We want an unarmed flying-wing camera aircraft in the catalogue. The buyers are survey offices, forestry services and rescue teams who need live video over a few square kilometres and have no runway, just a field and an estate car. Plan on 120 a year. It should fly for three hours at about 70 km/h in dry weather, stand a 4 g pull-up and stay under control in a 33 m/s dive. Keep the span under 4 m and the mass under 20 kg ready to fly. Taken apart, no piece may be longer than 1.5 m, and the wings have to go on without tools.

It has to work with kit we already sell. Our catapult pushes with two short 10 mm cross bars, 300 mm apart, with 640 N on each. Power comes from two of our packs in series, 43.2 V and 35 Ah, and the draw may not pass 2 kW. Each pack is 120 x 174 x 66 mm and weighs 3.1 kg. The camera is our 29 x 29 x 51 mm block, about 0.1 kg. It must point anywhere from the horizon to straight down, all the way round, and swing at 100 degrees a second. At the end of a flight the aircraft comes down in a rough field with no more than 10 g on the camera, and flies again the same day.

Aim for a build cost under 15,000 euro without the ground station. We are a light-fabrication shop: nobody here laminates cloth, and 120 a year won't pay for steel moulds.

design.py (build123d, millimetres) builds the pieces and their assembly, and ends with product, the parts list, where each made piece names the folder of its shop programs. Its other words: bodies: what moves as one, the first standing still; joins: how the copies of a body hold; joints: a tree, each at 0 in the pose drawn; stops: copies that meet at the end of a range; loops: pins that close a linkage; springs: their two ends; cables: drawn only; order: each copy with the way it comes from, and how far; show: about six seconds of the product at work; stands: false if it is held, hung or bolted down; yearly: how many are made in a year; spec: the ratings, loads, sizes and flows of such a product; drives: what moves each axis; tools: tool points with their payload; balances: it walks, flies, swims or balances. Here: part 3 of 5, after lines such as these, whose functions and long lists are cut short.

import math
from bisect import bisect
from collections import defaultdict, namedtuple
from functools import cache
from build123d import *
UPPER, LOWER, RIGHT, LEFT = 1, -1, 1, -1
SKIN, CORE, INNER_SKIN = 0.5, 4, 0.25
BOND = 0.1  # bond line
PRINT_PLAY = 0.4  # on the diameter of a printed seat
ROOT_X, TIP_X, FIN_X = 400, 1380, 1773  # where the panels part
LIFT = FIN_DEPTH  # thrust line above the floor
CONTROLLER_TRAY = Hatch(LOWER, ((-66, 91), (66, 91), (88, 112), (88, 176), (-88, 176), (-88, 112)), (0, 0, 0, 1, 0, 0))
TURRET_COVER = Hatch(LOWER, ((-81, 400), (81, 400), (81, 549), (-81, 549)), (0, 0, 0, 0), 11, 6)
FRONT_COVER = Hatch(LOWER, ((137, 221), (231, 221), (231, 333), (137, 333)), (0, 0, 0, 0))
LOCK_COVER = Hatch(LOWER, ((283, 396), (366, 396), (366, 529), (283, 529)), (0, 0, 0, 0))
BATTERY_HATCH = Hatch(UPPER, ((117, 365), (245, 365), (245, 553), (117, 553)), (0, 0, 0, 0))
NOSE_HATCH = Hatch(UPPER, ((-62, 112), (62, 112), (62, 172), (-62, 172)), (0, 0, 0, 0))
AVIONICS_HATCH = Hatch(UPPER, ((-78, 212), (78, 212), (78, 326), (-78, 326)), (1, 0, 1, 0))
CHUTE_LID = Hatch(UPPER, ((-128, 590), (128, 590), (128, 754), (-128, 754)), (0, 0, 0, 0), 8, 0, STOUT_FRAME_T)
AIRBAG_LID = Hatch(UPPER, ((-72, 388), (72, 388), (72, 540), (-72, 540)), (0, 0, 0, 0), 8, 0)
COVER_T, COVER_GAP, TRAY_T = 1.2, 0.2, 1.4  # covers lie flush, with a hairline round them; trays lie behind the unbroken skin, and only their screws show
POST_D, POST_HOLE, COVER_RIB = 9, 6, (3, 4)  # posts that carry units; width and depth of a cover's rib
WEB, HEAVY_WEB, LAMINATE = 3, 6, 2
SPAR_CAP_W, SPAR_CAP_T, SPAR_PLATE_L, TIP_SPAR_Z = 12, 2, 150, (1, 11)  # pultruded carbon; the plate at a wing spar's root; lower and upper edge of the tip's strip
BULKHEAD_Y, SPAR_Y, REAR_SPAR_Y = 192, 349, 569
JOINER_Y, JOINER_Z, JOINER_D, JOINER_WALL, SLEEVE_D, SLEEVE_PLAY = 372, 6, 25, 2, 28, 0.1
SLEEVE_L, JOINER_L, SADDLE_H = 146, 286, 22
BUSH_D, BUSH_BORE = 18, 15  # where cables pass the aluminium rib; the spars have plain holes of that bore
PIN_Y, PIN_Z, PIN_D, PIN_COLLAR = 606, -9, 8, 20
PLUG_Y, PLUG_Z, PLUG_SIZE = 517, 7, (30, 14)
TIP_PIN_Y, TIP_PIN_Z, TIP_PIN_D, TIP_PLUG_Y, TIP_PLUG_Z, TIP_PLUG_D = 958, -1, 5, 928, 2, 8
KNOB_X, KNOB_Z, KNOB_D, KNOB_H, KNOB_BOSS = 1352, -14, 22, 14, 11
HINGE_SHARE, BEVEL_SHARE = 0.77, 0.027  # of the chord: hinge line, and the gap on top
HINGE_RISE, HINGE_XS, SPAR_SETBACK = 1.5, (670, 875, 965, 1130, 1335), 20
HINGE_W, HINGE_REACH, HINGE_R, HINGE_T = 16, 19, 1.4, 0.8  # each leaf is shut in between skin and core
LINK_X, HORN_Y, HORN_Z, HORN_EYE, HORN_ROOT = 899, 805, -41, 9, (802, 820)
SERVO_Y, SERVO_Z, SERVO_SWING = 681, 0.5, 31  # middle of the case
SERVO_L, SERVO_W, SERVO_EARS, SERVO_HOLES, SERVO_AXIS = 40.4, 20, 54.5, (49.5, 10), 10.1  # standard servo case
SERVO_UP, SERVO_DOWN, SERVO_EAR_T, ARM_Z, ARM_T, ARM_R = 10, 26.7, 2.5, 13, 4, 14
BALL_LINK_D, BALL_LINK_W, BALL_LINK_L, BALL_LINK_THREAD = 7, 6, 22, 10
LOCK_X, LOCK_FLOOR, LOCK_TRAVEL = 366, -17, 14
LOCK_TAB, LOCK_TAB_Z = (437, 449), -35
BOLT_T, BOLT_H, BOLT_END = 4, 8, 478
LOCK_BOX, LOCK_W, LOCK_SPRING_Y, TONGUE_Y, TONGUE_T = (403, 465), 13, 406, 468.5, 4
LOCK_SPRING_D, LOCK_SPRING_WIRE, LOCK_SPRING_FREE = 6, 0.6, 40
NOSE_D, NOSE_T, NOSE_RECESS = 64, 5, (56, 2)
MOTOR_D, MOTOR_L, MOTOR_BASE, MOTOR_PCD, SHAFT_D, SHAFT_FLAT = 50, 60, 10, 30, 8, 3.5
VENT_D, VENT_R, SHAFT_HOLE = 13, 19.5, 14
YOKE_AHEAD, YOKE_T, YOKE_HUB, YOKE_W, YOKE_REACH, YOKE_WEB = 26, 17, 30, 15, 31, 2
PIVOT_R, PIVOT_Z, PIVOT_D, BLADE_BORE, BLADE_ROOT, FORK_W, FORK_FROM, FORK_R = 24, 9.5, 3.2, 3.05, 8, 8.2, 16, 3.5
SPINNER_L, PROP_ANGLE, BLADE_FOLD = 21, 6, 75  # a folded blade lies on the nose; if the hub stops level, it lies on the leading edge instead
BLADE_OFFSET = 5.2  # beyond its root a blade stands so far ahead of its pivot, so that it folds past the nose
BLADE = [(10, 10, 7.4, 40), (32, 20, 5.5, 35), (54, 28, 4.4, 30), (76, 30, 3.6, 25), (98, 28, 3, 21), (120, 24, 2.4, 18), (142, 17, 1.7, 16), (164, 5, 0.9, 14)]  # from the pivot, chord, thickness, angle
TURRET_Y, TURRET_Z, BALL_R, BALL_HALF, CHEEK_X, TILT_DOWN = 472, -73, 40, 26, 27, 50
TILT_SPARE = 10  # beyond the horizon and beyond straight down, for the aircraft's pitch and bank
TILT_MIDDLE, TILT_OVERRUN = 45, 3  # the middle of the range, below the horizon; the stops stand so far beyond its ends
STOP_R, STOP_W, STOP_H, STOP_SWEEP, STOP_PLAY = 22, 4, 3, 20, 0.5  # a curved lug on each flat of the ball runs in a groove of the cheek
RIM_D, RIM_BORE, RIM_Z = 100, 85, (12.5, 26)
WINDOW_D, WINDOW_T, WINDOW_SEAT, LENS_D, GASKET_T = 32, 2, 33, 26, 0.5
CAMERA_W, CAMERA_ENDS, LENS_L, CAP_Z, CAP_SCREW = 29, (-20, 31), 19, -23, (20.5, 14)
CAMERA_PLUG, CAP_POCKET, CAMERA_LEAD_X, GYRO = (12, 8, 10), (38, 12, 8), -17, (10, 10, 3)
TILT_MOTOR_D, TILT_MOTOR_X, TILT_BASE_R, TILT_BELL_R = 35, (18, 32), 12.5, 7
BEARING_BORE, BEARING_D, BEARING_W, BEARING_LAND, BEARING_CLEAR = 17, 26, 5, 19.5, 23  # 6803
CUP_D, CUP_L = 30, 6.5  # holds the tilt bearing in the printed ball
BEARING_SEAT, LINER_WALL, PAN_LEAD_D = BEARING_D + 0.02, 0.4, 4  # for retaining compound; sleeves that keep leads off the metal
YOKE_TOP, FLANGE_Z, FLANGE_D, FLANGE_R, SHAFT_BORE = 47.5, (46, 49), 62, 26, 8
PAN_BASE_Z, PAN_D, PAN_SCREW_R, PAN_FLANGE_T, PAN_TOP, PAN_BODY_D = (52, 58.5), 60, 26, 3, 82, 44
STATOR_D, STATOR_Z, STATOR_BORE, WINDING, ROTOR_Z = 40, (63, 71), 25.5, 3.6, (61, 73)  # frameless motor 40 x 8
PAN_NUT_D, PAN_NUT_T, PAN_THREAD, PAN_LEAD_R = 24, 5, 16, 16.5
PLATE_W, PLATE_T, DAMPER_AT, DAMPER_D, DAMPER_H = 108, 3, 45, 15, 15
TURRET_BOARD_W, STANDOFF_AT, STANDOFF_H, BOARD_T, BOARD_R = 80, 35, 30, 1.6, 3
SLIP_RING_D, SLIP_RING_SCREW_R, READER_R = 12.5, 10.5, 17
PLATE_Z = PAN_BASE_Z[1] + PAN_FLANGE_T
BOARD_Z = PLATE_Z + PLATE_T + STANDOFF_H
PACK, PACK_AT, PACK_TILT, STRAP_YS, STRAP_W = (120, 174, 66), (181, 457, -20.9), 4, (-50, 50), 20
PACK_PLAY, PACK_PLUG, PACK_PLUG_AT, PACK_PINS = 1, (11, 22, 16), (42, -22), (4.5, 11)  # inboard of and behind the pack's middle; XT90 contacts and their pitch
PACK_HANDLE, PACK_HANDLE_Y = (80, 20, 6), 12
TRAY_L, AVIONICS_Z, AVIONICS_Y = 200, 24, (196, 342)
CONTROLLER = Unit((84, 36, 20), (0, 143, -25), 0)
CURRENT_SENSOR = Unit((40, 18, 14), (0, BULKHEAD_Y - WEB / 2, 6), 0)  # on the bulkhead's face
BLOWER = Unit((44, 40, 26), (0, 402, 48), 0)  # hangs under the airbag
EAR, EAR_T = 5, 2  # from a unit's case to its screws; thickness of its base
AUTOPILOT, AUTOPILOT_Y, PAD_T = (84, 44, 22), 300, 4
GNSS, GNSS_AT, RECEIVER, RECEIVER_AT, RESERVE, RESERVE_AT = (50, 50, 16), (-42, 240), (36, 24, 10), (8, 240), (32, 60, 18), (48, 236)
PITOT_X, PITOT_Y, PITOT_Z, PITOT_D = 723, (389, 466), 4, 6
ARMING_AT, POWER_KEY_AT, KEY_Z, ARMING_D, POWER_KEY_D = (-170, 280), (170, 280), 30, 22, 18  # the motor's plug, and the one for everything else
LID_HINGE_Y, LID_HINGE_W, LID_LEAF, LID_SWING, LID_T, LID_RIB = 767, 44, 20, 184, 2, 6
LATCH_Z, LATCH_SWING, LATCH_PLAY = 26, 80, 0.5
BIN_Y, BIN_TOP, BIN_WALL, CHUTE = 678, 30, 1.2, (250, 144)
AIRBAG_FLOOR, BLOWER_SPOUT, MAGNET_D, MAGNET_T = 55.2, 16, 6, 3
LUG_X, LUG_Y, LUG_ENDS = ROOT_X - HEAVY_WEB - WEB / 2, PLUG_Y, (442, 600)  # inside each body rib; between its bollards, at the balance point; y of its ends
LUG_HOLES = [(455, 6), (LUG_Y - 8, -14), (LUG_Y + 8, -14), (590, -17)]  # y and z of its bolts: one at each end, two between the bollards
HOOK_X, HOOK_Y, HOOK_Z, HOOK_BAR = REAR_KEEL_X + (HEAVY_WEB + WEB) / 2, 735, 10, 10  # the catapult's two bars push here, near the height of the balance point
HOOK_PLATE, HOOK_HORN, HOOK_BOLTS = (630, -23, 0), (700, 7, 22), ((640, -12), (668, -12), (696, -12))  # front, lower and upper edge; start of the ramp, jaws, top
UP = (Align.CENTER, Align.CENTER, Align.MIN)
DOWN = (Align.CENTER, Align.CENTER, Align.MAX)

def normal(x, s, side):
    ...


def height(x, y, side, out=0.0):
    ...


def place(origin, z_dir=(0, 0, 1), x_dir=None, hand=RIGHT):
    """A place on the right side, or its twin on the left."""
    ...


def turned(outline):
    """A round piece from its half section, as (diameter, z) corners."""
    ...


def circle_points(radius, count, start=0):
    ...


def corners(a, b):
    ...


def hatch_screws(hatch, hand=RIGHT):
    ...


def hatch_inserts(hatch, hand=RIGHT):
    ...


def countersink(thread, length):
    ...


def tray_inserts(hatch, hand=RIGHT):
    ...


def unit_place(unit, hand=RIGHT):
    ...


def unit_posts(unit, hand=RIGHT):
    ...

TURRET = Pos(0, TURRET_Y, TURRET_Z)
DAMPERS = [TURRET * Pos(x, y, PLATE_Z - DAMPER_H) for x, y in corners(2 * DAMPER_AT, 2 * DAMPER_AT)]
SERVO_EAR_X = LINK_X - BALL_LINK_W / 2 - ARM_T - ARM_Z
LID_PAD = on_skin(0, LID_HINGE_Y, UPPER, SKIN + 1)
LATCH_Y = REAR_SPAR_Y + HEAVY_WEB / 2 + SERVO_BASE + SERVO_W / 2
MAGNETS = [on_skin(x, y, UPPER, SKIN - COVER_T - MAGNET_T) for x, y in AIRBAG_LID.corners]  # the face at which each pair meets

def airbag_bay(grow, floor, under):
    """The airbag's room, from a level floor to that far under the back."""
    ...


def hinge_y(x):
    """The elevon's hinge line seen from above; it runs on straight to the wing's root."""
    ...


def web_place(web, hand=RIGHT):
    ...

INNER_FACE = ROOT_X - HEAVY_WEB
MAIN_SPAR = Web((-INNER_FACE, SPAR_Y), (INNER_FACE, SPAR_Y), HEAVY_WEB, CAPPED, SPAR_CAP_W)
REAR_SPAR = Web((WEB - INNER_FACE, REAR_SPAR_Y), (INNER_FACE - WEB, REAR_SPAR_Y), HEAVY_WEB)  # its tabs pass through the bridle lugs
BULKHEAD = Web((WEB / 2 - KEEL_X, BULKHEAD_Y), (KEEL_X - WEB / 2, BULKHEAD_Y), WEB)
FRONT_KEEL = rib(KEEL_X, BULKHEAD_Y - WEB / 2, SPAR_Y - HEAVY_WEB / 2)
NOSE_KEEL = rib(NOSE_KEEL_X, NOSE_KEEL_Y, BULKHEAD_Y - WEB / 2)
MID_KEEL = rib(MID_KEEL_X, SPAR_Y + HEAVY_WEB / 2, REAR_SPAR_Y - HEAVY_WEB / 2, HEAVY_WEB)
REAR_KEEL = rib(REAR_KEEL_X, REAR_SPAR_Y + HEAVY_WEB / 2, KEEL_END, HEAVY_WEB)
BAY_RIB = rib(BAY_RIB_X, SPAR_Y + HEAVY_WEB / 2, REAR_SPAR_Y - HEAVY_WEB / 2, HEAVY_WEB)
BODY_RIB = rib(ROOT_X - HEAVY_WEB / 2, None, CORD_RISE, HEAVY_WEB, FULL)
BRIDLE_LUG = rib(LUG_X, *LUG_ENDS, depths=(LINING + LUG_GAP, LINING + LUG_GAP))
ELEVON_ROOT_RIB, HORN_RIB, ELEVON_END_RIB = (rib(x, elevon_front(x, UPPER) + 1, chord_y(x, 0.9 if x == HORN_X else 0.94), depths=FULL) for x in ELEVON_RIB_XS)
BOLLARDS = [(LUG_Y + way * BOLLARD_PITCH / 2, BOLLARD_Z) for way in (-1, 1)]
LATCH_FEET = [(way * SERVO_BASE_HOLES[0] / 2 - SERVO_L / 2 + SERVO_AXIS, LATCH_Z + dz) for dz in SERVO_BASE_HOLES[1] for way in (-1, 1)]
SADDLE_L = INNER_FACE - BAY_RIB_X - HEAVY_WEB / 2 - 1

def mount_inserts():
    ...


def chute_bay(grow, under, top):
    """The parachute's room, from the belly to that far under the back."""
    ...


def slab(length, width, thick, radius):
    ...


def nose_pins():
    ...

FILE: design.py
SPINNER_COLLAR, SPINNER_THREAD, SPINNER_HOLE, SPANNER_Z = SPINNER_L - YOKE_HUB / 2, 12, 15, 3


def make_spinner():
    radius = YOKE_HUB / 2
    with BuildPart() as spinner:
        with BuildSketch(Plane.XZ):
            with BuildLine():
                Polyline((radius, SPINNER_COLLAR), (radius, 0), (3, 0), (3, SPINNER_THREAD), (2.5, SPINNER_THREAD), (2.5, SPINNER_HOLE), (0, SPINNER_HOLE + 1.5), (0, SPINNER_L))  # M6
                CenterArc((0, SPINNER_COLLAR), radius, 0, 90)
            make_face()
        revolve(axis=Axis.Z)
        with Locations(*[place((x, 0, SPANNER_Z), (x, 0, 0)) for x in (-radius, radius)]):  # for a pin spanner
            Cylinder(1.5, 10, mode=Mode.SUBTRACT)
    return spinner.part


# ================================================================ Turret; about the ball's centre
TILT_BASE_HOLES = [(y, -x) for x, y in circle_points(TILT_BASE_R, 3)]
FLANGE_HOLES = circle_points(FLANGE_R, 4, 45)
CAP_HOLES = [CAP_SCREW, (-CAP_SCREW[0], -CAP_SCREW[1])]
CHEEK_SEAT, CAP_SEAT, POCKET = TILT_MOTOR_X[1] + 2, CAP_Z - 3, CAMERA_W + 0.4


def make_turret_rim():
    return turned([(RIM_D - 4, RIM_Z[0]), (RIM_D - 1, RIM_Z[0]), (RIM_D, RIM_Z[0] + 0.5), (RIM_D, RIM_Z[1]), (RIM_BORE, RIM_Z[1]), (RIM_BORE, RIM_Z[1] - 4)])


def stop_arc(centre, sweep):
    """The middle line of a tilt stop's lug or groove, about that angle."""
    return Edge.make_circle(STOP_R, start_angle=centre - sweep / 2, end_angle=centre + sweep / 2)


def make_yoke_half():
    with BuildPart() as half:
        with BuildSketch(Plane.XZ):
            with BuildLine():
                CenterArc((0, 0), BALL_R, -90, 90)
                Polyline((BALL_R, 0), (BALL_R, YOKE_TOP), ((FLANGE_D + PRINT_PLAY) / 2, YOKE_TOP), ((FLANGE_D + PRINT_PLAY) / 2, FLANGE_Z[0]), (0, FLANGE_Z[0]), (0, -BALL_R))
            make_face()
        revolve(axis=Axis.Z)
        split(bisect_by=Plane.YZ)
        with BuildSketch():  # room for the ball
            with BuildLine():
                reach = math.sqrt((BALL_R + 1) ** 2 - CHEEK_X**2)
                RadiusArc((0, BALL_R + 1), (CHEEK_X, reach), BALL_R + 1)
                Polyline((CHEEK_X, reach), (CHEEK_X, 0), (0, 0), (0, BALL_R + 1))
            make_face()
        revolve(axis=Axis.X, mode=Mode.SUBTRACT)
        with Locations((0, 0, RIM_Z[0] + 4)):
            Box(2 * CHEEK_X, 3 * BALL_R, 2 * BALL_R, align=DOWN, mode=Mode.SUBTRACT)
        with Locations(place((0, 0, 0), (1, 0, 0))):  # pilot for the tilt motor or the idler axle
            Cylinder((TILT_MOTOR_D + PRINT_PLAY) / 2, TILT_MOTOR_X[1], align=UP, mode=Mode.SUBTRACT)
        with Locations(*[place((CHEEK_SEAT, y, z), (1, 0, 0)) for y, z in TILT_BASE_HOLES]):
            Cylinder(3, 10, align=UP, mode=Mode.SUBTRACT)
            Cylinder(1.7, 5, align=DOWN, mode=Mode.SUBTRACT)
        with BuildSketch(Plane.XZ):  # the cable's way up the cheek and across to the shaft
            Polygon((CHEEK_X - 2, -3), (BALL_R - 2.5, -3), (BALL_R - 2.5, FLANGE_Z[0]), (-1, FLANGE_Z[0]), (-1, FLANGE_Z[0] - 3.5), (CHEEK_X - 2, FLANGE_Z[0] - 3.5), align=None)
        extrude(amount=2, both=True, mode=Mode.SUBTRACT)
        with BuildSketch(Plane.YZ):  # the groove's ends stop the ball, so that it cannot wind up the camera's lead
            SlotArc(stop_arc(270, 2 * (TILT_MIDDLE + TILT_SPARE + TILT_OVERRUN) + STOP_SWEEP), STOP_W + 2 * STOP_PLAY)
        extrude(amount=BALL_HALF + STOP_H + STOP_PLAY, mode=Mode.SUBTRACT)
        with Locations(*[(x, y, FLANGE_Z[0]) for x, y in FLANGE_HOLES if x > 0]):
            Hole(2, POST_HOLE + 1)
    return half.part


def ball_blank(z0, z1):
    """The ball between its two flats; z is the line of sight."""
    with BuildPart() as ball:
        Sphere(BALL_R, rotation=(0, 90, 0))
        with Locations((0, 0, z0)):
            Box(2 * BALL_HALF, 3 * BALL_R, z1 - z0, align=UP, mode=Mode.INTERSECT)
    return ball.part

def make_ball_shell():
    with BuildPart() as shell:
        add(ball_blank(CAP_Z, WINDOW_SEAT + GASKET_T + WINDOW_T + 0.2))
        with BuildPart(mode=Mode.SUBTRACT):  # hollow, but for two guides of the camera
            Sphere(BALL_R - 2.5, rotation=(0, 90, 0))
            with Locations((0, 0, CAMERA_ENDS[1])):
                Box(POCKET, 2 * BALL_R, 2 * BALL_R, align=DOWN, mode=Mode.INTERSECT)
            with Locations((0, 0, CAP_Z + 8)):
                Box(POCKET + 2, POCKET + 4, 2 * BALL_R, align=UP, mode=Mode.SUBTRACT)
        with Locations((0, 0, CAMERA_ENDS[1])):
            Box(POCKET, POCKET, 2 * BALL_R, align=DOWN, mode=Mode.SUBTRACT)
        Cylinder(LENS_D / 2, BALL_R, align=UP, mode=Mode.SUBTRACT)
        with Locations((0, 0, WINDOW_SEAT)):
            Cylinder(WINDOW_D / 2 + 0.2, 10, align=UP, mode=Mode.SUBTRACT)
        with Locations(place((TILT_MOTOR_X[0], 0, 0), (1, 0, 0))):  # pilot for the tilt motor's bell
            Cylinder((TILT_MOTOR_D + PRINT_PLAY) / 2, 10, align=UP, mode=Mode.SUBTRACT)
        with Locations(*bell_screws()):
            add(countersink(3, 5), mode=Mode.SUBTRACT)
        with Locations(place((CUP_L - BALL_HALF, 0, 0), (-1, 0, 0))):  # seat of the bearing's cup
            Cylinder((CUP_D + PRINT_PLAY) / 2, 10, align=UP, mode=Mode.SUBTRACT)
            Cylinder(BEARING_CLEAR / 2, 10, align=DOWN, mode=Mode.SUBTRACT)
        with Locations(*[(x, y, CAP_Z) for x, y in CAP_HOLES]):
            Cylinder(2, POST_HOLE + 1, align=UP, mode=Mode.SUBTRACT)
        with Locations((CAMERA_LEAD_X - 0.5, 0, 0)):  # the lead's way from the axle to the camera's back, open to the cup's seat
            Box(7, 5, BALL_R, align=DOWN, mode=Mode.SUBTRACT)
        with BuildSketch(Plane.YZ.offset(BALL_HALF), Plane.YZ.offset(-BALL_HALF - STOP_H)):  # the lugs of the tilt stops
            SlotArc(stop_arc(90 + TILT_MIDDLE, STOP_SWEEP), STOP_W)
        extrude(amount=STOP_H)
    return shell.part


def bell_screws():
    return [place((POCKET / 2, y, z), (-1, 0, 0)) for y, z in circle_points(TILT_BELL_R, 3)]


def make_ball_cap():
    with BuildPart() as cap:
        add(ball_blank(-BALL_R - 1, CAP_Z))
        with Locations((0, 0, CAP_Z)):
            Box(CAMERA_W, CAMERA_W, 1, align=UP)
            Box(*CAP_POCKET[:2], 2 * CAP_POCKET[2], mode=Mode.SUBTRACT)  # for the camera's plug and the gyro
        with Locations(*[(x, y, CAP_SEAT) for x, y in CAP_HOLES]):
            Cylinder(3, 15, align=DOWN, mode=Mode.SUBTRACT)
            Cylinder(1.7, 5, align=UP, mode=Mode.SUBTRACT)
    return cap.part


def make_camera_pad():  # squeezed by a third
    with BuildPart() as pad:
        add(slab(CAMERA_W - 5, CAMERA_W - 5, 3, 2))
        Box(CAMERA_PLUG[0] + 2, CAP_POCKET[1], 3, align=UP, mode=Mode.SUBTRACT)
    return pad.part


def make_window_gasket():  # an elastic bed, bonded to both the glass and the ball
    return tube(WINDOW_D, LENS_D, GASKET_T)


SHAFT_TOP, SLIDING_SEAT, RELIEF_D = PAN_TOP + PAN_NUT_T, BEARING_BORE - 0.03, 14.6


def make_bearing_cup():
    floor = BEARING_W - CUP_L
    return turned([(BEARING_CLEAR, floor), (CUP_D - 1, floor), (CUP_D, floor + 0.5), (CUP_D, BEARING_W), (BEARING_D + 0.6, BEARING_W), (BEARING_SEAT, BEARING_W - 0.3), (BEARING_SEAT, 0), (BEARING_CLEAR, 0)])


def make_idler_axle():
    tip = BALL_HALF - BEARING_W - 0.5
    with BuildPart() as axle:
        add(turned([(SHAFT_BORE, tip), (BEARING_BORE - 1, tip), (SLIDING_SEAT, tip + 0.5), (SLIDING_SEAT, BALL_HALF), (BEARING_LAND, BALL_HALF), (BEARING_LAND, CHEEK_X), (TILT_MOTOR_D, CHEEK_X), (TILT_MOTOR_D, TILT_MOTOR_X[1] - 0.5), (TILT_MOTOR_D - 1, TILT_MOTOR_X[1]), (SHAFT_BORE, TILT_MOTOR_X[1])]))
        with Locations(*[(x, y, TILT_MOTOR_X[1]) for x, y in circle_points(TILT_BASE_R, 3)]):
            Hole(1.5)  # M3
    return axle.part


def make_pan_shaft():
    low = PAN_BASE_Z[0]
    with BuildPart() as shaft:
        add(turned([(SHAFT_BORE, FLANGE_Z[0]), (FLANGE_D - 1, FLANGE_Z[0]), (FLANGE_D, FLANGE_Z[0] + 0.5), (FLANGE_D, FLANGE_Z[1]), (BEARING_LAND, FLANGE_Z[1]), (BEARING_LAND, low), (SLIDING_SEAT, low),
                    (SLIDING_SEAT, PAN_TOP - 2), (RELIEF_D, PAN_TOP - 2), (RELIEF_D, PAN_TOP), (PAN_THREAD, PAN_TOP), (PAN_THREAD, SHAFT_TOP - 0.7), (RELIEF_D, SHAFT_TOP), (SHAFT_BORE, SHAFT_TOP)]))
        with Locations(*[(x, y, FLANGE_Z[1]) for x, y in FLANGE_HOLES]):
            add(countersink(3, 4), mode=Mode.SUBTRACT)
    return shaft.part


def make_pan_base():
    low, top = PAN_BASE_Z
    with BuildPart() as base:
        add(turned([(BEARING_D + 0.6, low), (PAN_D, low), (PAN_D, top), (STATOR_D, top), (STATOR_D, top + 1.2), (STATOR_D - 0.6, top + 1.5), (STATOR_D - 2.4, top + 1.5), (STATOR_D - 2.4, top),
                    (BEARING_CLEAR, top), (BEARING_CLEAR, low + BEARING_W), (BEARING_SEAT, low + BEARING_W), (BEARING_SEAT, low + 0.3)]))
        with Locations(*[(x, y, top) for x, y in circle_points(PAN_SCREW_R, 4)]):
            Hole(1.5)  # M3
    return base.part


def make_pan_housing():
    low, bore, roof, seat = PAN_BASE_Z[1], STATOR_D + 0.05, STATOR_Z[1] + WINDING + 1, PAN_TOP - BEARING_W
    with BuildPart() as housing:
        add(turned([(bore + 1, low), (PAN_D, low), (PAN_D, PLATE_Z), (PAN_BODY_D, PLATE_Z), (PAN_BODY_D, PAN_TOP - 0.5), (PAN_BODY_D - 1, PAN_TOP), (BEARING_D + 0.6, PAN_TOP), (BEARING_SEAT, PAN_TOP - 0.3), (BEARING_SEAT, seat),
                    (BEARING_CLEAR, seat), (BEARING_CLEAR, roof), (STATOR_D - 2, roof), (STATOR_D - 2, STATOR_Z[1]), (bore, STATOR_Z[1]), (bore, low + 0.5)]))
        with Locations(*[(x, y, PLATE_Z) for x, y in circle_points(PAN_SCREW_R, 4)]):
            Hole(1.7, PAN_FLANGE_T)
        with Locations((0, PAN_LEAD_R, PAN_TOP)):  # for the stator's leads
            Hole(PAN_LEAD_D / 2, PAN_TOP - roof)
    return housing.part


def make_rotor_spacer():
    return tube(BEARING_LAND, BEARING_BORE + 0.1, ROTOR_Z[0] - PAN_BASE_Z[0] - BEARING_W)


def make_pan_nut():  # sets the bearings' preload, and is then locked with retaining compound
    with BuildPart() as nut:
        add(turned([(PAN_THREAD, 0), (BEARING_LAND, 0), (BEARING_LAND, 1), (PAN_NUT_D, 1), (PAN_NUT_D, PAN_NUT_T), (PAN_THREAD, PAN_NUT_T)]))  # M16 x 1
        with Locations(*[place((x, 0, SPANNER_Z), (x, 0, 0)) for x in (-PAN_NUT_D / 2, PAN_NUT_D / 2)]):  # for a pin spanner
            Cylinder(1, 4, mode=Mode.SUBTRACT)
    return nut.part


def make_turret_plate():
    with BuildPart() as plate:
        with BuildSketch():
            RectangleRounded(PLATE_W, PLATE_W, PLATE_W / 2 - DAMPER_AT)
            with PolarLocations(PLATE_W / 2 + 14, 4):
                Circle(33, mode=Mode.SUBTRACT)
            Circle(PAN_BODY_D / 2 + 0.15, mode=Mode.SUBTRACT)
            with PolarLocations(PAN_SCREW_R, 4):
                Circle(1.7, mode=Mode.SUBTRACT)
            with Locations(*corners(2 * DAMPER_AT, 2 * DAMPER_AT)):
                Circle(2.25, mode=Mode.SUBTRACT)
            with Locations(*corners(2 * STANDOFF_AT, 2 * STANDOFF_AT)):
                Circle(1.5, mode=Mode.SUBTRACT)  # M3
        extrude(amount=PLATE_T)
    return plate.part


# ================================================================ Bought pieces
def tube(outer, bore, length, z=0):
    return turned([(bore, z), (outer, z), (outer, z + length), (bore, z + length)])


def socket_screw(outline, d, top, deep):
    with BuildPart() as screw:
        add(turned(outline))
        with BuildSketch(Plane.XY.offset(top)):
            RegularPolygon(d / 3, 6, major_radius=False)
        extrude(amount=-deep, mode=Mode.SUBTRACT)
    return screw.part


def shank(d, length):
    return [(d, 0.12 * d - length), (0.76 * d, -length), (0, -length)]


def make_countersunk_screw(d, length):  # ISO 10642
    return socket_screw([(0, 0), (2.24 * d, 0), (d, -0.62 * d), *shank(d, length)], d, 0, 0.4 * d)


def make_button_screw(d, length):  # ISO 7380
    return socket_screw([(0, 0.55 * d), (0.9 * d, 0.55 * d), (1.5 * d, 0.36 * d), (1.9 * d, 0.08 * d), (1.9 * d, 0), (d, 0), *shank(d, length)], d, 0.55 * d, 0.33 * d)


def make_cap_screw(d, length):  # ISO 4762
    head = {2.5: 4.5, 3: 5.5}[d]
    return socket_screw([(0, d), (head - 0.5, d), (head, d - 0.3), (head, 0), (d, 0), *shank(d, length)], d, d, 0.55 * d)


def make_set_screw(d, length):  # ISO 4026
    return socket_screw([(0, 0), (d, 0), *shank(d, length)], 0.75 * d, 0, d / 2)


def make_nut(d, flats, high, collar=0):  # ISO 4032; with a collar, ISO 10511
    with BuildPart() as nut:
        with BuildSketch():
            RegularPolygon(flats / 2, 6, major_radius=False)
        extrude(amount=high)
        Cylinder(flats / 2 - 0.2, high + collar, align=UP)
        Hole(d / 2)
    return nut.part


def make_insert(d, length):
    return tube(d + 1, d, length, -length)


def make_dowel(d, length):  # ISO 2338
    return turned([(0, 0), (0.8 * d, 0), (d, 0.1 * d), (d, length - 0.1 * d), (0.8 * d, length), (0, length)])


def make_standoff():
    with BuildPart() as standoff:
        with BuildSketch():
            RegularPolygon(2.75, 6, major_radius=False)
        extrude(amount=STANDOFF_H)
        Cylinder(1.5, 6, align=DOWN)
        with Locations((0, 0, STANDOFF_H)):
            Hole(1.5, 7)
    return standoff.part


def make_damper():
    return turned([(0, -10), (4, -10), (4, 0), (DAMPER_D, 0), (DAMPER_D, 2), (DAMPER_D - 2, DAMPER_H / 2), (DAMPER_D, DAMPER_H - 2), (DAMPER_D, DAMPER_H), (4, DAMPER_H), (4, DAMPER_H + 10), (0, DAMPER_H + 10)])


def make_knob():
    return turned([(0, KNOB_H), (KNOB_D / 2 - 2, KNOB_H), (KNOB_D / 2, KNOB_H - 1), (KNOB_D, 4), (KNOB_D, 1.5), (KNOB_BOSS, 1), (KNOB_BOSS, 0), (5, 0), *shank(5, 22)])


def make_motor_stator():
    with BuildPart() as stator:
        add(turned([(10.1, 0), (MOTOR_D - 1, 0), (MOTOR_D, -0.5), (MOTOR_D, -MOTOR_BASE), (24, -MOTOR_BASE), (24, -14), (43, -14), (43, -48), (10.1, -48)]))
        with PolarLocations(MOTOR_PCD / 2, 4, 45):
            Hole(2, 8)
        with PolarLocations(VENT_R - 1.2, 4):
            Hole(VENT_D / 2 - 0.7, MOTOR_BASE)
    return stator.part


def make_motor_rotor():
    seat = YOKE_AHEAD + YOKE_T - 1
    with BuildPart() as rotor:
        add(turned([(0, -MOTOR_L), (MOTOR_D - 10, -MOTOR_L), (MOTOR_D, 6 - MOTOR_L), (MOTOR_D, -MOTOR_BASE - 1), (43.8, -MOTOR_BASE - 1), (43.8, -52), (10, -52), (10, YOKE_AHEAD), (SHAFT_D - 0.02, YOKE_AHEAD), (SHAFT_D - 0.02, seat), (6, seat), (6, seat + 11), (0, seat + 11)]))
        with Locations((0, SHAFT_FLAT + 2, YOKE_AHEAD + 2)):
            Box(SHAFT_D, 4, YOKE_T, align=UP, mode=Mode.SUBTRACT)
        with Locations((0, 0, -52)):
            with PolarLocations(14, 6):
                Hole(4, 10)
    return rotor.part


def make_blade():
    """About its pivot: x runs out to the tip, y leads."""
    eye = YOKE_T - YOKE_WEB - PIVOT_Z
    with BuildPart() as blade:
        for x, chord, thick, angle in BLADE:
            with BuildSketch(Plane.YZ.offset(x)):
                with Locations((0, BLADE_OFFSET * (x > BLADE[0][0]))):
                    Ellipse(chord / 2, thick / 2, rotation=angle)
        loft()
        with BuildSketch(Plane.XZ):
            Circle(eye)
            Rectangle(BLADE[0][0] + 2, 2 * eye, align=(Align.MIN, Align.CENTER))
        extrude(amount=BLADE_ROOT / 2, both=True)
        Cylinder(BLADE_BORE / 2, BLADE_ROOT, rotation=(90, 0, 0), mode=Mode.SUBTRACT)
    return blade.part


def make_servo_case():
    centre = SERVO_AXIS - SERVO_L / 2
    with BuildPart() as case:
        with Locations((centre, 0, -SERVO_DOWN)):
            add(slab(SERVO_L, SERVO_W, SERVO_DOWN + SERVO_UP, 1))
        with BuildSketch():
            with Locations((centre, 0)):
                RectangleRounded(SERVO_EARS, SERVO_W, 1.6)
                with Locations(*corners(*SERVO_HOLES)):
                    Circle(1.7, mode=Mode.SUBTRACT)
        extrude(amount=SERVO_EAR_T)
        Cylinder(6.5, SERVO_UP + 1.6, align=UP)
        with Locations((0, 0, SERVO_UP + 1.6)):
            Hole(3, 8)
    return case.part


def make_servo_output():
    with BuildPart() as output:
        with BuildSketch(Plane.XY.offset(ARM_Z)):
            with Locations((ARM_R / 2, 0)):
                SlotCenterToCenter(ARM_R, 8)
            with Locations((ARM_R, 0)):
                Circle(1.5, mode=Mode.SUBTRACT)
        extrude(amount=ARM_T)
        with Locations((0, 0, SERVO_UP - 6.3)):
            Cylinder(2.95, ARM_Z - SERVO_UP + 7, align=UP)
    return output.part


def make_link_body():
    with BuildPart() as body:
        Cylinder(5, 4, rotation=(0, 90, 0))
        with Locations((0, 0, 4)):
            Cone(1.9, 2.6, 5, align=UP)
        with Locations((0, 0, 9)):
            Cylinder(2.6, BALL_LINK_L - 9, align=UP)
        Sphere(BALL_LINK_D / 2 + 0.03, rotation=(0, 90, 0), mode=Mode.SUBTRACT)
        with Locations((0, 0, BALL_LINK_L)):
            Hole(1.5, BALL_LINK_THREAD)
    return body.part


def make_link_ball():
    with BuildPart() as ball:
        Sphere(BALL_LINK_D / 2, rotation=(0, 90, 0))
        Box(BALL_LINK_W, 10, 10, mode=Mode.INTERSECT)
        Cylinder(2.2, BALL_LINK_W, rotation=(0, 90, 0))
        Cylinder(1.5, 10, rotation=(0, 90, 0), mode=Mode.SUBTRACT)
    return ball.part


def hinge_leaf(width, reach, radius, thick, way):
    """A leaf toward way * x of a hinge about y; the fixed one (-1) has the outer knuckles and the pin."""
    knuckles = [(0, width / 2 - 0.2)] if way > 0 else [(y, width / 4) for y in (-3 * width / 8, 3 * width / 8)]
    with BuildPart() as leaf:
        with Locations((way * (reach + radius + 0.6) / 2, 0, -radius)):
            Box(reach - radius - 0.6, width, thick, align=UP)
        for y, length in knuckles:
            with Locations((0, y, 0)):
                Cylinder(radius, length, rotation=(90, 0, 0))
            with Locations((way * radius, y, -radius)):
                Box(2 * radius, length, thick, align=UP)
        Cylinder(radius * 0.4 + 0.03 * (way > 0), width, rotation=(90, 0, 0), mode=Mode.SUBTRACT if way > 0 else Mode.ADD)
    return leaf.part


def make_elevon_hinge(way):
    with BuildPart() as leaf:
        add(hinge_leaf(HINGE_W, HINGE_REACH, HINGE_R, HINGE_T, way))
        with Locations((way * HINGE_REACH / 2, 0)):  # the adhesive keys into these holes
            with GridLocations(6, 8, 3, 2):
                Hole(1.5)
    return leaf.part


def make_pan_stator():
    (z0, z1), coil = STATOR_Z, (STATOR_BORE + 2.6, STATOR_D - 3)
    return turned([(STATOR_BORE, z0), (coil[0], z0), (coil[0], z0 - WINDING), (coil[1], z0 - WINDING), (coil[1], z0), (STATOR_D, z0), (STATOR_D, z1), (coil[1], z1), (coil[1], z1 + WINDING), (coil[0], z1 + WINDING), (coil[0], z1), (STATOR_BORE, z1)])


def make_tilt_stator():
    with BuildPart() as stator:
        add(turned([(4, TILT_MOTOR_X[0] + 1), (8, TILT_MOTOR_X[0] + 1), (8, CHEEK_X), (TILT_MOTOR_D, CHEEK_X), (TILT_MOTOR_D, TILT_MOTOR_X[1]), (4, TILT_MOTOR_X[1])]))
        with Locations(*[(x, y, TILT_MOTOR_X[1]) for x, y in circle_points(TILT_BASE_R, 3)]):
            Hole(1.5, TILT_MOTOR_X[1] - CHEEK_X)
    return stator.part


def make_tilt_rotor():
    with BuildPart() as rotor:
        add(tube(TILT_MOTOR_D, 8.1, CHEEK_X - 0.3 - TILT_MOTOR_X[0], TILT_MOTOR_X[0]))
        with Locations(*[(x, y, TILT_MOTOR_X[0]) for x, y in circle_points(TILT_BELL_R, 3)]):
            Cylinder(1.5, 6.5, align=UP, mode=Mode.SUBTRACT)
    return rotor.part


def make_slip_ring_case():
    with BuildPart() as case:
        add(turned([(6.1, -4.6), (SLIP_RING_D, -4.6), (SLIP_RING_D, 0), (27, 0), (27, 2), (SLIP_RING_D, 2), (SLIP_RING_D, 16), (0, 16), (0, 8), (6.1, 8)]))
        with PolarLocations(SLIP_RING_SCREW_R, 2):
            Hole(1.35)
    return case.part


def make_slip_ring_rotor():
    return turned([(0, -15), (SHAFT_BORE - 0.1, -15), (SHAFT_BORE - 0.1, -4.8), (6, -4.8), (6, 7.8), (0, 7.8)])


def make_camera():
    with BuildPart() as camera:
        with Locations((0, 0, CAMERA_ENDS[0])):
            add(slab(CAMERA_W, CAMERA_W, CAMERA_ENDS[1] - CAMERA_ENDS[0] - LENS_L, 2))
        with Locations((0, 0, CAMERA_ENDS[1])):
            Cylinder(CAMERA_W / 2 - 0.5, LENS_L, align=DOWN)
            Hole(LENS_D / 2 - 2, 2)
    return camera.part


def make_unit(unit):
    """A cased unit with an ear at each end."""
    length, width, high = unit.size
    with BuildPart() as case:
        add(slab(length + 2 * EAR + 8, width, EAR_T, 3))
        add(slab(length, width - 1, high, 2))
        with GridLocations(length + 2 * EAR, 0, 2, 1):
            Hole(1.7)
    return case.part


def make_strap():
    with BuildPart() as strap:
        with BuildSketch(Plane.XZ):
            with Locations((0, (PACK[2] - LAMINATE) / 2)):
                RectangleRounded(PACK[0] + 2, PACK[2] + LAMINATE + 2, 1)
                Rectangle(PACK[0], PACK[2] + LAMINATE, mode=Mode.SUBTRACT)
        extrude(amount=STRAP_W / 2, both=True)
    return strap.part


def make_parachute():
    """2.1 litres, for a third of a kg a litre when it is packed by hand."""
    with BuildPart() as bag:
        add(chute_bay(0, LID_RIB + 0.5, 60))
        with Locations((ARM_R / 2, LATCH_Y, BIN_TOP + 2)):  # tucked in under latch and hook
            Box(2 * ARM_R + 6, 86, 30, align=UP, mode=Mode.SUBTRACT)
    return bag.part


def make_airbag():
    with BuildPart() as bag:
        add(airbag_bay(0, AIRBAG_FLOOR, COVER_T - SKIN + BOND))
        with Locations(*[(x, y, AIRBAG_FLOOR) for x, y in AIRBAG_LID.corners]):
            Cylinder(MAGNET_D + 3, 50, align=UP, mode=Mode.SUBTRACT)
    return bag.part


def make_blower():
    with BuildPart() as blower:
        add(make_unit(BLOWER))
        add(tube(BLOWER_SPOUT, BLOWER_SPOUT - 2, BLOWER.at[2] - AIRBAG_FLOOR))
    return blower.part


def make_wing_socket():
    with BuildPart() as socket:
        Box(*PLUG_SIZE, 12, align=DOWN)
        Box(PLUG_SIZE[0] - 4.4, PLUG_SIZE[1] - 4.4, 6, align=DOWN, mode=Mode.SUBTRACT)
    return socket.part


def make_wing_plug():
    with BuildPart() as plug:
        Box(*PLUG_SIZE, 12, align=UP)
        Box(PLUG_SIZE[0] - 5, PLUG_SIZE[1] - 5, 6, align=DOWN)
    return plug.part


def make_pitot_tube():
    length = PITOT_Y[1] - PITOT_Y[0]
    return turned([(2, 0), (PITOT_D, 0), (PITOT_D, length - 4), (PITOT_D - 1.5, length - 1), (2, length)])


def pack_contacts():
    return [(0, way * PACK_PINS[1] / 2) for way in (-1, 1)]


def make_battery():
    with BuildPart() as pack:
        add(slab(*PACK, 9))
        with Locations((0, PACK_HANDLE_Y, PACK[2])):  # a webbing handle, by which it is lifted out
            Box(*PACK_HANDLE, align=UP)
            Box(PACK_HANDLE[0] - 4, PACK_HANDLE[1], PACK_HANDLE[2] - 1.5, align=UP, mode=Mode.SUBTRACT)
        with Locations(*[(way * PACK_PLUG_AT[0], PACK_PLUG_AT[1], PACK[2]) for way in (-1, 1)]):  # a socket on each side, so that it suits both bays
            with Locations(*pack_contacts()):
                Hole(PACK_PINS[0] / 2, 11)
    return pack.part


def make_pack_plug():
    with BuildPart() as plug:
        add(slab(*PACK_PLUG, 2))
        with Locations(*pack_contacts()):
            Cylinder(PACK_PINS[0] / 2, 10, align=DOWN)
    return plug.part


def make_cable_bush():
    return turned([(BUSH_BORE, 1.5), (BUSH_D + 3, 1.5), (BUSH_D + 3, 0), (BUSH_D - 0.1, 0), (BUSH_D - 0.1, -WEB - 1), (BUSH_BORE, -WEB - 1)])


def make_wing_joiner():
    return turned([(JOINER_D - 2 * JOINER_WALL, 0), (JOINER_D - 2, 0), (JOINER_D, 1), (JOINER_D, JOINER_L), (JOINER_D - 2 * JOINER_WALL, JOINER_L)])


def make_key(d):
    with BuildPart() as key:
        add(turned([(0, 14), (d - 8, 14), (d - 8, 22), (d - 3, 22), (d - 3, 34), (0, 34)]))
        with Locations(Pos(0, 0, 34) * Rot(0, 90, 0)):
            Torus(d / 2 - 4, 2)
    return key.part


def make_key_socket(d):
    return turned([(0, 0), (d, 0), (d, 22), (d - 8, 22), (d - 8, 14), (0, 14)])


def make_aerial_socket():
    return turned([(0, 12), (TIP_PLUG_D, 12), (TIP_PLUG_D, 0), (4.5, 0), (4.5, 5), (0, 5)])


def make_aerial_plug():
    return turned([(0, 12), (TIP_PLUG_D, 12), (TIP_PLUG_D, 0), (4, 0), (4, -5), (0, -5)])


def make_liner(hole, z0, z1):
    return tube(hole - 0.05, hole - 2 * LINER_WALL, z1 - z0, z0)


def make_rod(d, length):
    return turned([(0, 0), (d, 0), *shank(d, length)])


# ================================================================ Putting it together
FLYING = Pos(0, 0, LIFT)
HANDS, SIDES = (RIGHT, LEFT), {RIGHT: "Right", LEFT: "Left"}
ABOVE, BELOW, AHEAD, ASTERN = (0, 0, 1), (0, 0, -1), (0, -1, 0), (0, 1, 0)
PLACES, BODIES, JOINS, ORDER = defaultdict(list), defaultdict(list), [], []


def new(piece, spot=Pos(), body=None, **joins):
    """A further copy of a piece: its place, the body that it moves with, and what it is joined to."""
    PLACES[piece].append(FLYING * spot)
    name = f"{piece}-{len(PLACES[piece])}"
    if body:
        BODIES[body].append(name)
    JOINS.extend([name, other, how] for how, others in joins.items() for other in others)
    return name


def axis_of(spot, way=(0, 0, 1)):
    return [round(v, 5) for v in (spot * Pos(way)).position - spot.position]


def at(spot):
    return [round(v, 3) for v in (FLYING * spot).position]


def put(names, way=ABOVE, travel=150, **more):
    return {"put": [names] if isinstance(names, str) else list(names), **({} if more.keys() & {"path", "in_place"} else {"from": list(way), "travel": travel}), **more}


def fasten(piece, spots, body=None, **joins):
    """Screws, nuts or inserts, each put in along its own axis. Every screw without a lock nut takes a locking compound."""
    return [put(new(piece, spot, body, **joins), axis_of(spot), 30) for spot in spots]


def bench(name, steps):
    """A group that is built aside."""
    ORDER.append({"group": name, "steps": steps})
    return "@" + name


def outboard(hand, way=1):
    return (hand * way, 0, 0)


def framed(piece, hatch, skin, hand=RIGHT):
    frame = new(piece, glue=[skin])
    inserts = fasten("Insert M6" if hatch.thread == 6 else "Insert M3", hatch_inserts(hatch, hand), press=[frame])  # all inserts are knurled and set with heat
    return put(bench(piece, [put(frame), *inserts]) if inserts else frame, (0, 0, -hatch.side))


def shell(name, skin, way, *on):
    """A skin's core and inner skin, bonded in after the frames and trays that are let into them."""
    core = new(f"{name} core", glue=[skin, *on])
    return [put(core, way), put(new(f"{name} inner skin", glue=[core]), way)]


def let_in(piece, hatch, skin, hand=RIGHT, posts=()):
    tray = new(piece, glue=[skin])
    inserts = fasten("Insert M3", tray_inserts(hatch, hand) + [Pos(post) for post in posts], press=[tray])
    return [put(bench(piece, [put(tray), *inserts])), *fasten("Cover screw", hatch_screws(hatch, hand))]


def on_posts(piece, unit, hand=RIGHT):
    return [put(new(piece, unit_place(unit, hand))), *fasten("Unit screw", [Pos(post) * Pos(0, 0, EAR_T) for post in unit_posts(unit, hand)])]


def capped(piece, spar, web, inner_skins, hand=RIGHT):
    spot = web_place(web, hand) * Pos(0, 0, (web.thick - SPAR_CAP_W) / 2)
    return [put(new(f"{piece} {name} cap", spot, glue=[spar, skin]), way) for name, skin, way in zip(("lower", "upper"), inner_skins, (BELOW, ABOVE))]


def screwed_on(cover, hatch, hand=RIGHT):
    return [put(cover, (0, 0, hatch.side)), *fasten("Turret cover screw" if hatch.thread == 6 else "Cover screw", hatch_screws(hatch, hand))]


def carrier(piece, *units):
    """A cover with what is screwed to its posts: (piece, place, posts, thickness under the screws)."""
    cover = new(piece)
    steps = [put(cover)]
    for name, spot, posts, thick in units:
        steps += [*fasten("Insert M3", [Pos(p) for p in posts], press=[cover]), put(new(name, spot)), *fasten("Unit screw", [Pos(p) * Pos(0, 0, thick) for p in posts])]
    return bench(piece, steps) if units else cover


def cased(name, unit, hand=RIGHT):
    return name, unit_place(unit, hand), unit_posts(unit, hand), EAR_T


def mounted_servo(name, mount_spot, case_spot, arm_spot):
    mount = new("Servo mount", mount_spot)
    servo = [new("Servo case", case_spot), new("Servo output", arm_spot, name)]
    ears = [mount_spot * Pos(x, y, SERVO_EAR_T) for x, y in corners(*SERVO_HOLES)]
    return bench(name, [put(mount), *fasten("Insert M3", [mount_spot * spot for spot in mount_inserts()], press=[mount]), put(servo, axis_of(case_spot)), *fasten("Unit screw", ears)])


# ---------------------------------------------------------------- Centre body
BELLY, BACK = new("Centre lower skin"), new("Centre upper skin", glue=["Centre lower skin-1"])
INNER_SKINS = ["Centre lower inner skin-1", "Centre upper inner skin-1"]
NOSE, LATCH = place((0, 0, 0), AHEAD), Pos(0, LATCH_Y, LATCH_Z)
HUB = NOSE * Rot(0, 0, 90 + PROP_ANGLE) * Pos(0, 0, YOKE_AHEAD)
LID_HINGE = LID_PAD * Pos(0, 0, 3) * Rot(0, 0, -90)
PACKS = [Pos(hand * PACK_AT[0], *PACK_AT[1:]) * Rot(-PACK_TILT, 0, 0) for hand in HANDS]


def bolted(piece, spot, keel, holes, x, hand):
    """A plate that is bonded to a keel's outer face and bolted through it, with a washer on the wood."""
    heads = [place((x + WEB / 2, y, z), (1, 0, 0), hand=hand) for y, z in holes]
    washers = [head * Pos(0, 0, -WEB - HEAVY_WEB) * Rot(180, 0, 0) for head in heads]
    return [put(new(piece, spot, glue=[keel]), outboard(hand), 30), *fasten("Keel bolt", heads), *fasten("Washer M4", washers), *fasten("Lock nut M4", [washer * Pos(0, 0, 0.8) for washer in washers])]


def bridle_anchor(hand, rib_):
    """The lug on a body rib's inner face, and its two bollards in the rib's pockets."""
    heads, feet = ([place((x, y, z), (1, 0, 0), hand=hand) for y, z in spots] for x, spots in ((ROOT_X, LUG_HOLES), (INNER_FACE, BOLLARDS)))
    nuts = [place((LUG_X - WEB / 2, y, z), (-1, 0, 0), hand=hand) for y, z in LUG_HOLES + BOLLARDS]
    steps = [put(rib_), put(new("Bridle lug", web_place(BRIDLE_LUG, hand), glue=[rib_]), outboard(hand, -1), 30)]
    for head, nut in zip(heads, nuts):
        steps += [*fasten("Washer M4", [head]), *fasten("Keel bolt", [head * Pos(0, 0, 0.8)]), *fasten("Lock nut M4", [nut])]
    for foot, nut in zip(feet, nuts[len(heads):]):
        steps += [*fasten("Bollard", [foot]), *fasten("Bollard bolt", [foot * Pos(0, 0, HEAVY_WEB)]), *fasten("Lock nut M4", [nut])]
    return bench(rib_, steps)


def battery_bay(hand, pack, keel, rib_):
    tray = new("Battery tray", pack * Pos(0, 0, -LAMINATE), glue=[keel, rib_])
    stops = [new("Battery stop", pack * Rot(0, 0, turn) * Pos(PACK[1] / 2 + PACK_PLAY, 0), glue=[tray]) for turn in (-90, 90)]
    straps = [new("Battery strap", pack * Pos(0, y), tie=[tray]) for y in STRAP_YS]  # threaded through the tray here; they lie open until a pack is in
    return bench(f"{SIDES[hand].lower()} bay", [put(keel), put(tray, outboard(hand)), put(rib_, outboard(hand)), put(stops), put(straps, in_place="threaded")])


def nose_bulkhead(skins, front):
    bulkhead = new("Bulkhead", web_place(BULKHEAD), glue=skins + front)
    keels = [new("Nose keel", web_place(NOSE_KEEL, hand), glue=[skins[1], bulkhead, "Nose liner-1"]) for hand in HANDS]
    posts = [place(post, AHEAD) for post in unit_posts(CURRENT_SENSOR)]
    return bench("bulkhead", [put(bulkhead), put(keels, AHEAD), put(new("Current sensor", place(CURRENT_SENSOR.at, AHEAD)), AHEAD),
                              *fasten("Arm screw", [post * Pos(0, 0, EAR_T) for post in posts]), *fasten("Lock nut M3", [post * Pos(0, 0, -WEB) * Rot(180, 0, 0) for post in posts])])


def centre_frame():
    skins = INNER_SKINS
    spar = new("Main spar", web_place(MAIN_SPAR))
    rear = new("Rear spar", web_place(REAR_SPAR), glue=skins)
    front, mid, bay, tail = ([new(piece, web_place(web, hand), glue=skins + spars) for hand in HANDS] for piece, web, spars in (
        ("Front keel", FRONT_KEEL, [spar]), ("Mid keel", MID_KEEL, [spar, rear]), ("Bay rib", BAY_RIB, [spar, rear]), ("Rear keel", REAR_KEEL, [rear])))
    ends = [new("Body rib", web_place(BODY_RIB, hand), glue=[BELLY, BACK, spar, rear]) for hand in HANDS]
    steps = [put(spar), *capped("Main spar", spar, MAIN_SPAR, skins), put(front, AHEAD), *[put(battery_bay(*parts), ASTERN) for parts in zip(HANDS, PACKS, mid, bay)], put(rear, ASTERN)]
    for hand, keel in zip(HANDS, tail):
        hook = bolted("Launch hook", place((hand * HOOK_X - WEB / 2, 0, 0), (1, 0, 0)), keel, HOOK_BOLTS, HOOK_X, hand)
        steps += [put(bench(keel, [put(keel), *hook]), ASTERN)]
    steps += [put(nose_bulkhead(skins, front), AHEAD)]
    steps += [put(mounted_servo("latch", LATCH * Pos(SERVO_AXIS - SERVO_L / 2, 0), LATCH, LATCH * Rot(0, 0, 90))), *fasten("Latch screw", [place((x, REAR_SPAR_Y - HEAVY_WEB / 2, z), AHEAD) for x, z in LATCH_FEET])]
    for hand, rib_, end in zip(HANDS, bay, ends):
        saddle = new("Sleeve saddle", place((INNER_FACE - (SADDLE_L + 1) / 2, JOINER_Y, JOINER_Z), (1, 0, 0), hand=hand), glue=[spar])
        steps += [put(saddle, ASTERN, 30), put(bridle_anchor(hand, end), outboard(hand)),
                  put(new("Sleeve", place((ROOT_X - SLEEVE_L, JOINER_Y, JOINER_Z), (1, 0, 0), hand=hand), glue=[end, rib_, saddle]), outboard(hand), 200),
                  put(new("Pin bush", place((INNER_FACE, PIN_Y, PIN_Z), (1, 0, 0), hand=hand), glue=[end]), outboard(hand, -1), 30),
                  put(new("Wing socket", place((ROOT_X, PLUG_Y, PLUG_Z), (1, 0, 0), hand=hand), glue=[end]), outboard(hand))]
    floor = Pos(0, 0, AVIONICS_Z + LAMINATE)
    tray = new("Avionics tray", Pos(0, sum(AVIONICS_Y) / 2, AVIONICS_Z), glue=front)
    pad = new("Autopilot pad", floor * Pos(0, AUTOPILOT_Y), glue=[tray])
    steps += [put(tray), put(pad), put(new("Autopilot", floor * Pos(0, AUTOPILOT_Y, PAD_T), glue=[pad])),  # these four stand on adhesive tape, and lift out through the hatch
              put([new(piece, floor * Pos(spot), glue=[tray]) for piece, spot in (("Satellite receiver", GNSS_AT), ("Control receiver", RECEIVER_AT), ("Reserve battery", RESERVE_AT))])]
    return bench("centre frame", steps)


def airbag_tray():
    tray, down = new("Airbag tray", glue=[BACK]), Rot(180, 0, 0)
    posts = [Pos(post) * down for post in unit_posts(BLOWER)]
    return bench("airbag tray", [put(tray), *fasten("Magnet", [spot * Pos(0, 0, -MAGNET_T) for spot in MAGNETS], glue=[tray]), *fasten("Insert M3", posts, press=[tray]),
                                 put(new("Blower", Pos(BLOWER.at) * down), BELOW), *fasten("Unit screw", [post * Pos(0, 0, EAR_T) for post in posts])])


def key_socket(name, spot):
    well = new(f"{name} well", glue=[BACK])
    return [put(well, BELOW), put(new(f"{name} socket", Pos(*spot, KEY_Z), glue=[well]), BELOW)]

def centre_body():
    motor = [new("Motor stator", NOSE), new("Motor rotor", HUB * Pos(0, 0, -YOKE_AHEAD), "propeller")]
    liner = new("Nose liner", glue=[BELLY, BACK])
    firewall = new("Firewall", NOSE, glue=[liner, BELLY, BACK])
    nose = bench("nose", [put(firewall), put(liner, ASTERN), *fasten("Nose pin", [NOSE * spot for spot in nose_pins()], press=[firewall]), put(motor, ASTERN),
                          *fasten("Motor screw", [NOSE * Pos(x, y, NOSE_T - NOSE_RECESS[1]) for x, y in circle_points(MOTOR_PCD / 2, 4, 45)])])
    back = bench("back", [put(BACK), framed("Parachute frame", CHUTE_LID, BACK), framed("Avionics frame", AVIONICS_HATCH, BACK), framed("Nose frame", NOSE_HATCH, BACK),
                          *[framed(f"{SIDES[hand]} battery frame", BATTERY_HATCH, BACK, hand) for hand in HANDS],
                          put(airbag_tray(), BELOW), *key_socket("Arming", ARMING_AT), *key_socket("Power", POWER_KEY_AT), *shell("Centre upper", BACK, BELOW, "Centre lower core-1")])
    frames = [*let_in("Controller tray", CONTROLLER_TRAY, BELLY, posts=unit_posts(CONTROLLER)), framed("Turret frame", TURRET_COVER, BELLY)]
    frames += [framed(f"{SIDES[hand]} {name} frame", hatch, BELLY, hand) for hand in HANDS for name, hatch in (("front", FRONT_COVER), ("lock", LOCK_COVER))]
    return [put(BELLY), *frames, *shell("Centre lower", BELLY, ABOVE), *on_posts("Motor controller", CONTROLLER), put(nose), put(new("Parachute bin", glue=INNER_SKINS[:1])),
            put(centre_frame(), travel=200), put(back, travel=200)]


def wing_lock(hand):
    body = f"{SIDES[hand].lower()} lock"
    cover = new(f"{SIDES[hand]} lock cover")
    return bench(body, [put(cover), put(new("Lock bolt", place((hand * LOCK_X - BOLT_T / 2, LOCK_TAB[0], LOCK_FLOOR + 0.1), (1, 0, 0)), body)),
                        put(new("Lock spring", lock_spring_place(hand))), put(new("Lock housing", Pos(hand * LOCK_X, LOCK_TAB[0], LOCK_FLOOR) * Rot(0, 0, 90), glue=[cover]))])


def lock_spring_place(hand):
    return place((LOCK_X, LOCK_SPRING_Y, LOCK_FLOOR + LOCK_SPRING_D / 2 + 0.3), ASTERN, hand=hand)


# ---------------------------------------------------------------- Turret
BALL = TURRET * Rot(90 + TILT_DOWN, 0, 0)
YOKES = [TURRET, TURRET * Rot(0, 0, 180)]
TILT_AXIS = place((0, 0, 0), (1, 0, 0), BELOW)
GYRO_AT = ((CAP_POCKET[0] - GYRO[0]) / 2 - 0.5, 0, CAP_Z - CAP_POCKET[2])


def bearing(spot, inner_body, outer_body, inner_on, outer_in):  # rings are held by retaining compound; the upper pan bearing's inner ring slides, for the nut to preload it
    return [new("Bearing inner ring", spot, inner_body, **inner_on), new("Bearing outer ring", spot, outer_body, **outer_in)]


def camera_ball():
    shell = new("Ball shell", BALL, "tilt")
    sight, behind_ = axis_of(BALL), axis_of(BALL, BELOW)
    gasket = new("Window gasket", BALL * Pos(0, 0, WINDOW_SEAT), "tilt", glue=[shell])
    cap = new("Ball cap", BALL, "tilt")
    axle = new("Idler axle", YOKES[1] * TILT_AXIS, "pan")
    seat = TURRET * place((BEARING_W - BALL_HALF, 0, 0), outboard(LEFT))
    cup = new("Bearing cup", seat, "tilt", glue=[shell])
    motor = [new("Tilt motor stator", TURRET * TILT_AXIS, "pan"), new("Tilt motor rotor", BALL * place((0, 0, 0), (1, 0, 0)), "tilt")]
    steps = [put(shell), *fasten("Insert M3", [BALL * Pos(x, y, CAP_Z) * Rot(180, 0, 0) for x, y in CAP_HOLES], "tilt", press=[shell]),
             put(motor, outboard(RIGHT)), *fasten("Short countersunk screw", [BALL * spot for spot in bell_screws()], "tilt"),
             put(cup, outboard(LEFT)), put(bearing(seat, "pan", "tilt", {"glue": [axle]}, {"glue": [cup]}), outboard(LEFT)), put(axle, outboard(LEFT)),
             put(new("Axle liner", YOKES[1] * TILT_AXIS, "pan", glue=[axle]), outboard(LEFT)),
             put(gasket, sight), put(new("Window", BALL * Pos(0, 0, WINDOW_SEAT + GASKET_T), "tilt", glue=[gasket]), sight), put(new("Camera", BALL, "tilt"), behind_),
             put(new("Camera plug", BALL * Pos(0, 0, CAMERA_ENDS[0] - CAMERA_PLUG[2]), "tilt", glue=["Camera-1"]), behind_),  # its catch is secured with a spot of silicone
             put(bench("ball cap", [put(cap), put(new("Gyro", BALL * Pos(GYRO_AT), "tilt", glue=[cap]), sight), put(new("Camera pad", BALL * Pos(0, 0, CAP_Z + 1), "tilt", glue=[cap]), sight)]), behind_),
             *fasten("Cap screw M3x8", [BALL * Pos(x, y, CAP_SEAT) * Rot(180, 0, 0) for x, y in CAP_HOLES], "tilt")]
    for hand, yoke in zip(HANDS, YOKES):
        half = new("Yoke half", yoke, "pan")
        inserts = fasten("Insert M3", [yoke * Pos(x, y, FLANGE_Z[0]) for x, y in FLANGE_HOLES if x > 0], "pan", press=[half])
        steps += [put(bench(half, [put(half), *inserts]), outboard(hand)), *fasten("Cap screw M3x6", [yoke * place((CHEEK_SEAT, y, z), (1, 0, 0)) for y, z in TILT_BASE_HOLES], "pan")]
    return steps


def turret():
    def level(z, x=0, y=0):
        return TURRET * Pos(x, y, z)

    steps = camera_ball()
    shaft, base, housing = new("Pan shaft", TURRET, "pan"), new("Pan base", TURRET), new("Pan housing", TURRET)
    nut = new("Pan nut", level(PAN_TOP), "pan")
    lower = bench("pan base", [put(base), put(bearing(level(PAN_BASE_Z[0]), "pan", None, {"glue": [shaft]}, {"glue": [base]}), BELOW)])
    upper = bench("pan housing", [put(housing), put(new("Pan motor stator", TURRET, glue=[housing]), BELOW), put(bearing(level(PAN_TOP - BEARING_W), "pan", None, {}, {"glue": [housing]})),
                                  put(new("Housing liner", level(0, 0, PAN_LEAD_R), glue=[housing]))])
    posts = corners(2 * STANDOFF_AT, 2 * STANDOFF_AT)
    ring_screws = [level(BOARD_Z + BOARD_T + 2, x, y) for x, y in circle_points(SLIP_RING_SCREW_R, 2)]
    board = bench("turret board", [put(new("Turret board", level(BOARD_Z))), put([new("Slip ring case", level(BOARD_Z + BOARD_T)), new("Slip ring rotor", level(BOARD_Z + BOARD_T), "pan", glue=[shaft])]),  # a bead of silicone, which is cut for service
                                   *fasten("Slip ring screw", ring_screws), *fasten("Lock nut M2.5", [spot * Pos(0, 0, -BOARD_T - 2) * Rot(180, 0, 0) for spot in ring_screws])])
    unit = bench("turret", [
        *steps, put(shaft), put(new("Shaft liner", TURRET, "pan", glue=[shaft])), *fasten("Short countersunk screw", [level(FLANGE_Z[1], x, y) for x, y in FLANGE_HOLES], "pan"), put(lower),
        put(new("Rotor spacer", level(PAN_BASE_Z[0] + BEARING_W), "pan")), put(new("Pan motor rotor", level(ROTOR_Z[0]), "pan", glue=[shaft])), put(upper),
        put(new("Turret plate", level(PLATE_Z))), *fasten("Cap screw M3x10", [level(PLATE_Z + PLATE_T, x, y) for x, y in circle_points(PAN_SCREW_R, 4)]),
        put(nut), put(new("Encoder magnet", level(SHAFT_TOP), "pan", glue=[nut])), put(new("Encoder reader", level(PAN_TOP, 0, -READER_R), glue=[housing])),
        *fasten("Standoff", [level(PLATE_Z + PLATE_T, x, y) for x, y in posts]), put(board), *fasten("Unit screw", [level(BOARD_Z + BOARD_T, x, y) for x, y in posts])])
    cover = new("Turret cover")
    return bench("turret cover", [put(cover), put(new("Turret rim", TURRET, glue=[cover]), BELOW), *fasten("Insert M4", DAMPERS, press=[cover]), *fasten("Rubber mount", DAMPERS),
                                  put(unit, travel=200), *fasten("Lock nut M4", [spot * Pos(0, 0, DAMPER_H + PLATE_T) for spot in DAMPERS])])


# ---------------------------------------------------------------- Wings
HINGE_ENDS = [Vector(x, hinge_y(x), height(x, hinge_y(x), LOWER) + HINGE_RISE) for x in (HINGE_XS[0], HINGE_XS[-1])]
HINGE_WAY = (HINGE_ENDS[1] - HINGE_ENDS[0]).normalized()
CRANK = Vector(SERVO_EAR_X, SERVO_Y + SERVO_L / 2 - SERVO_AXIS, SERVO_Z)
LINK_ENDS = [Vector(LINK_X, CRANK.Y, SERVO_Z - ARM_R), Vector(LINK_X, HORN_Y, HORN_Z)]
LINK_WAY = (LINK_ENDS[1] - LINK_ENDS[0]).normalized()


def hinge_place(x, hand):
    up = -Vector(normal(x, math.sqrt(HINGE_SHARE), LOWER))
    aft = up.cross(HINGE_WAY)
    return place(HINGE_ENDS[0] + HINGE_WAY * ((x - HINGE_XS[0]) / HINGE_WAY.X), HINGE_WAY.cross(aft), aft, hand)


def leaf_place(x, way, hand=RIGHT):
    """A hinge's fixed (-1) or moving leaf, folded up a little so that it lies on the hollow skin."""
    ends = [(hinge_place(x, RIGHT) * Pos(way * HINGE_REACH, k * HINGE_W / 2, -HINGE_R)).position for k in (-1, 1)]
    lift = max(height(end.X, end.Y, LOWER) - end.Z for end in ends) + BOND / 2
    return hinge_place(x, hand) * Rot(0, -way * math.degrees(lift / HINGE_REACH), 0)


def elevon(hand, *fixed_to):
    body = f"{SIDES[hand].lower()} elevon"
    lower = new(f"{SIDES[hand]} elevon lower skin", body=body)
    skins = [lower, new(f"{SIDES[hand]} elevon upper skin", body=body, glue=[lower])]
    core = new(f"{SIDES[hand]} elevon core", body=body, glue=skins)
    ribs = [put(new(piece, web_place(web, hand), body, glue=[*skins, core])) for piece, web in (("Horn", HORN_RIB), ("Elevon root rib", ELEVON_ROOT_RIB), ("Elevon end rib", ELEVON_END_RIB))]
    hinges = [put([new("Hinge fixed leaf", leaf_place(x, -1, hand), glue=fixed_to), new("Hinge moving leaf", leaf_place(x, 1, hand), body, glue=[lower, core])]) for x in HINGE_XS]
    return bench(body, [put(lower), *hinges, put(core), *ribs, put(skins[1])])
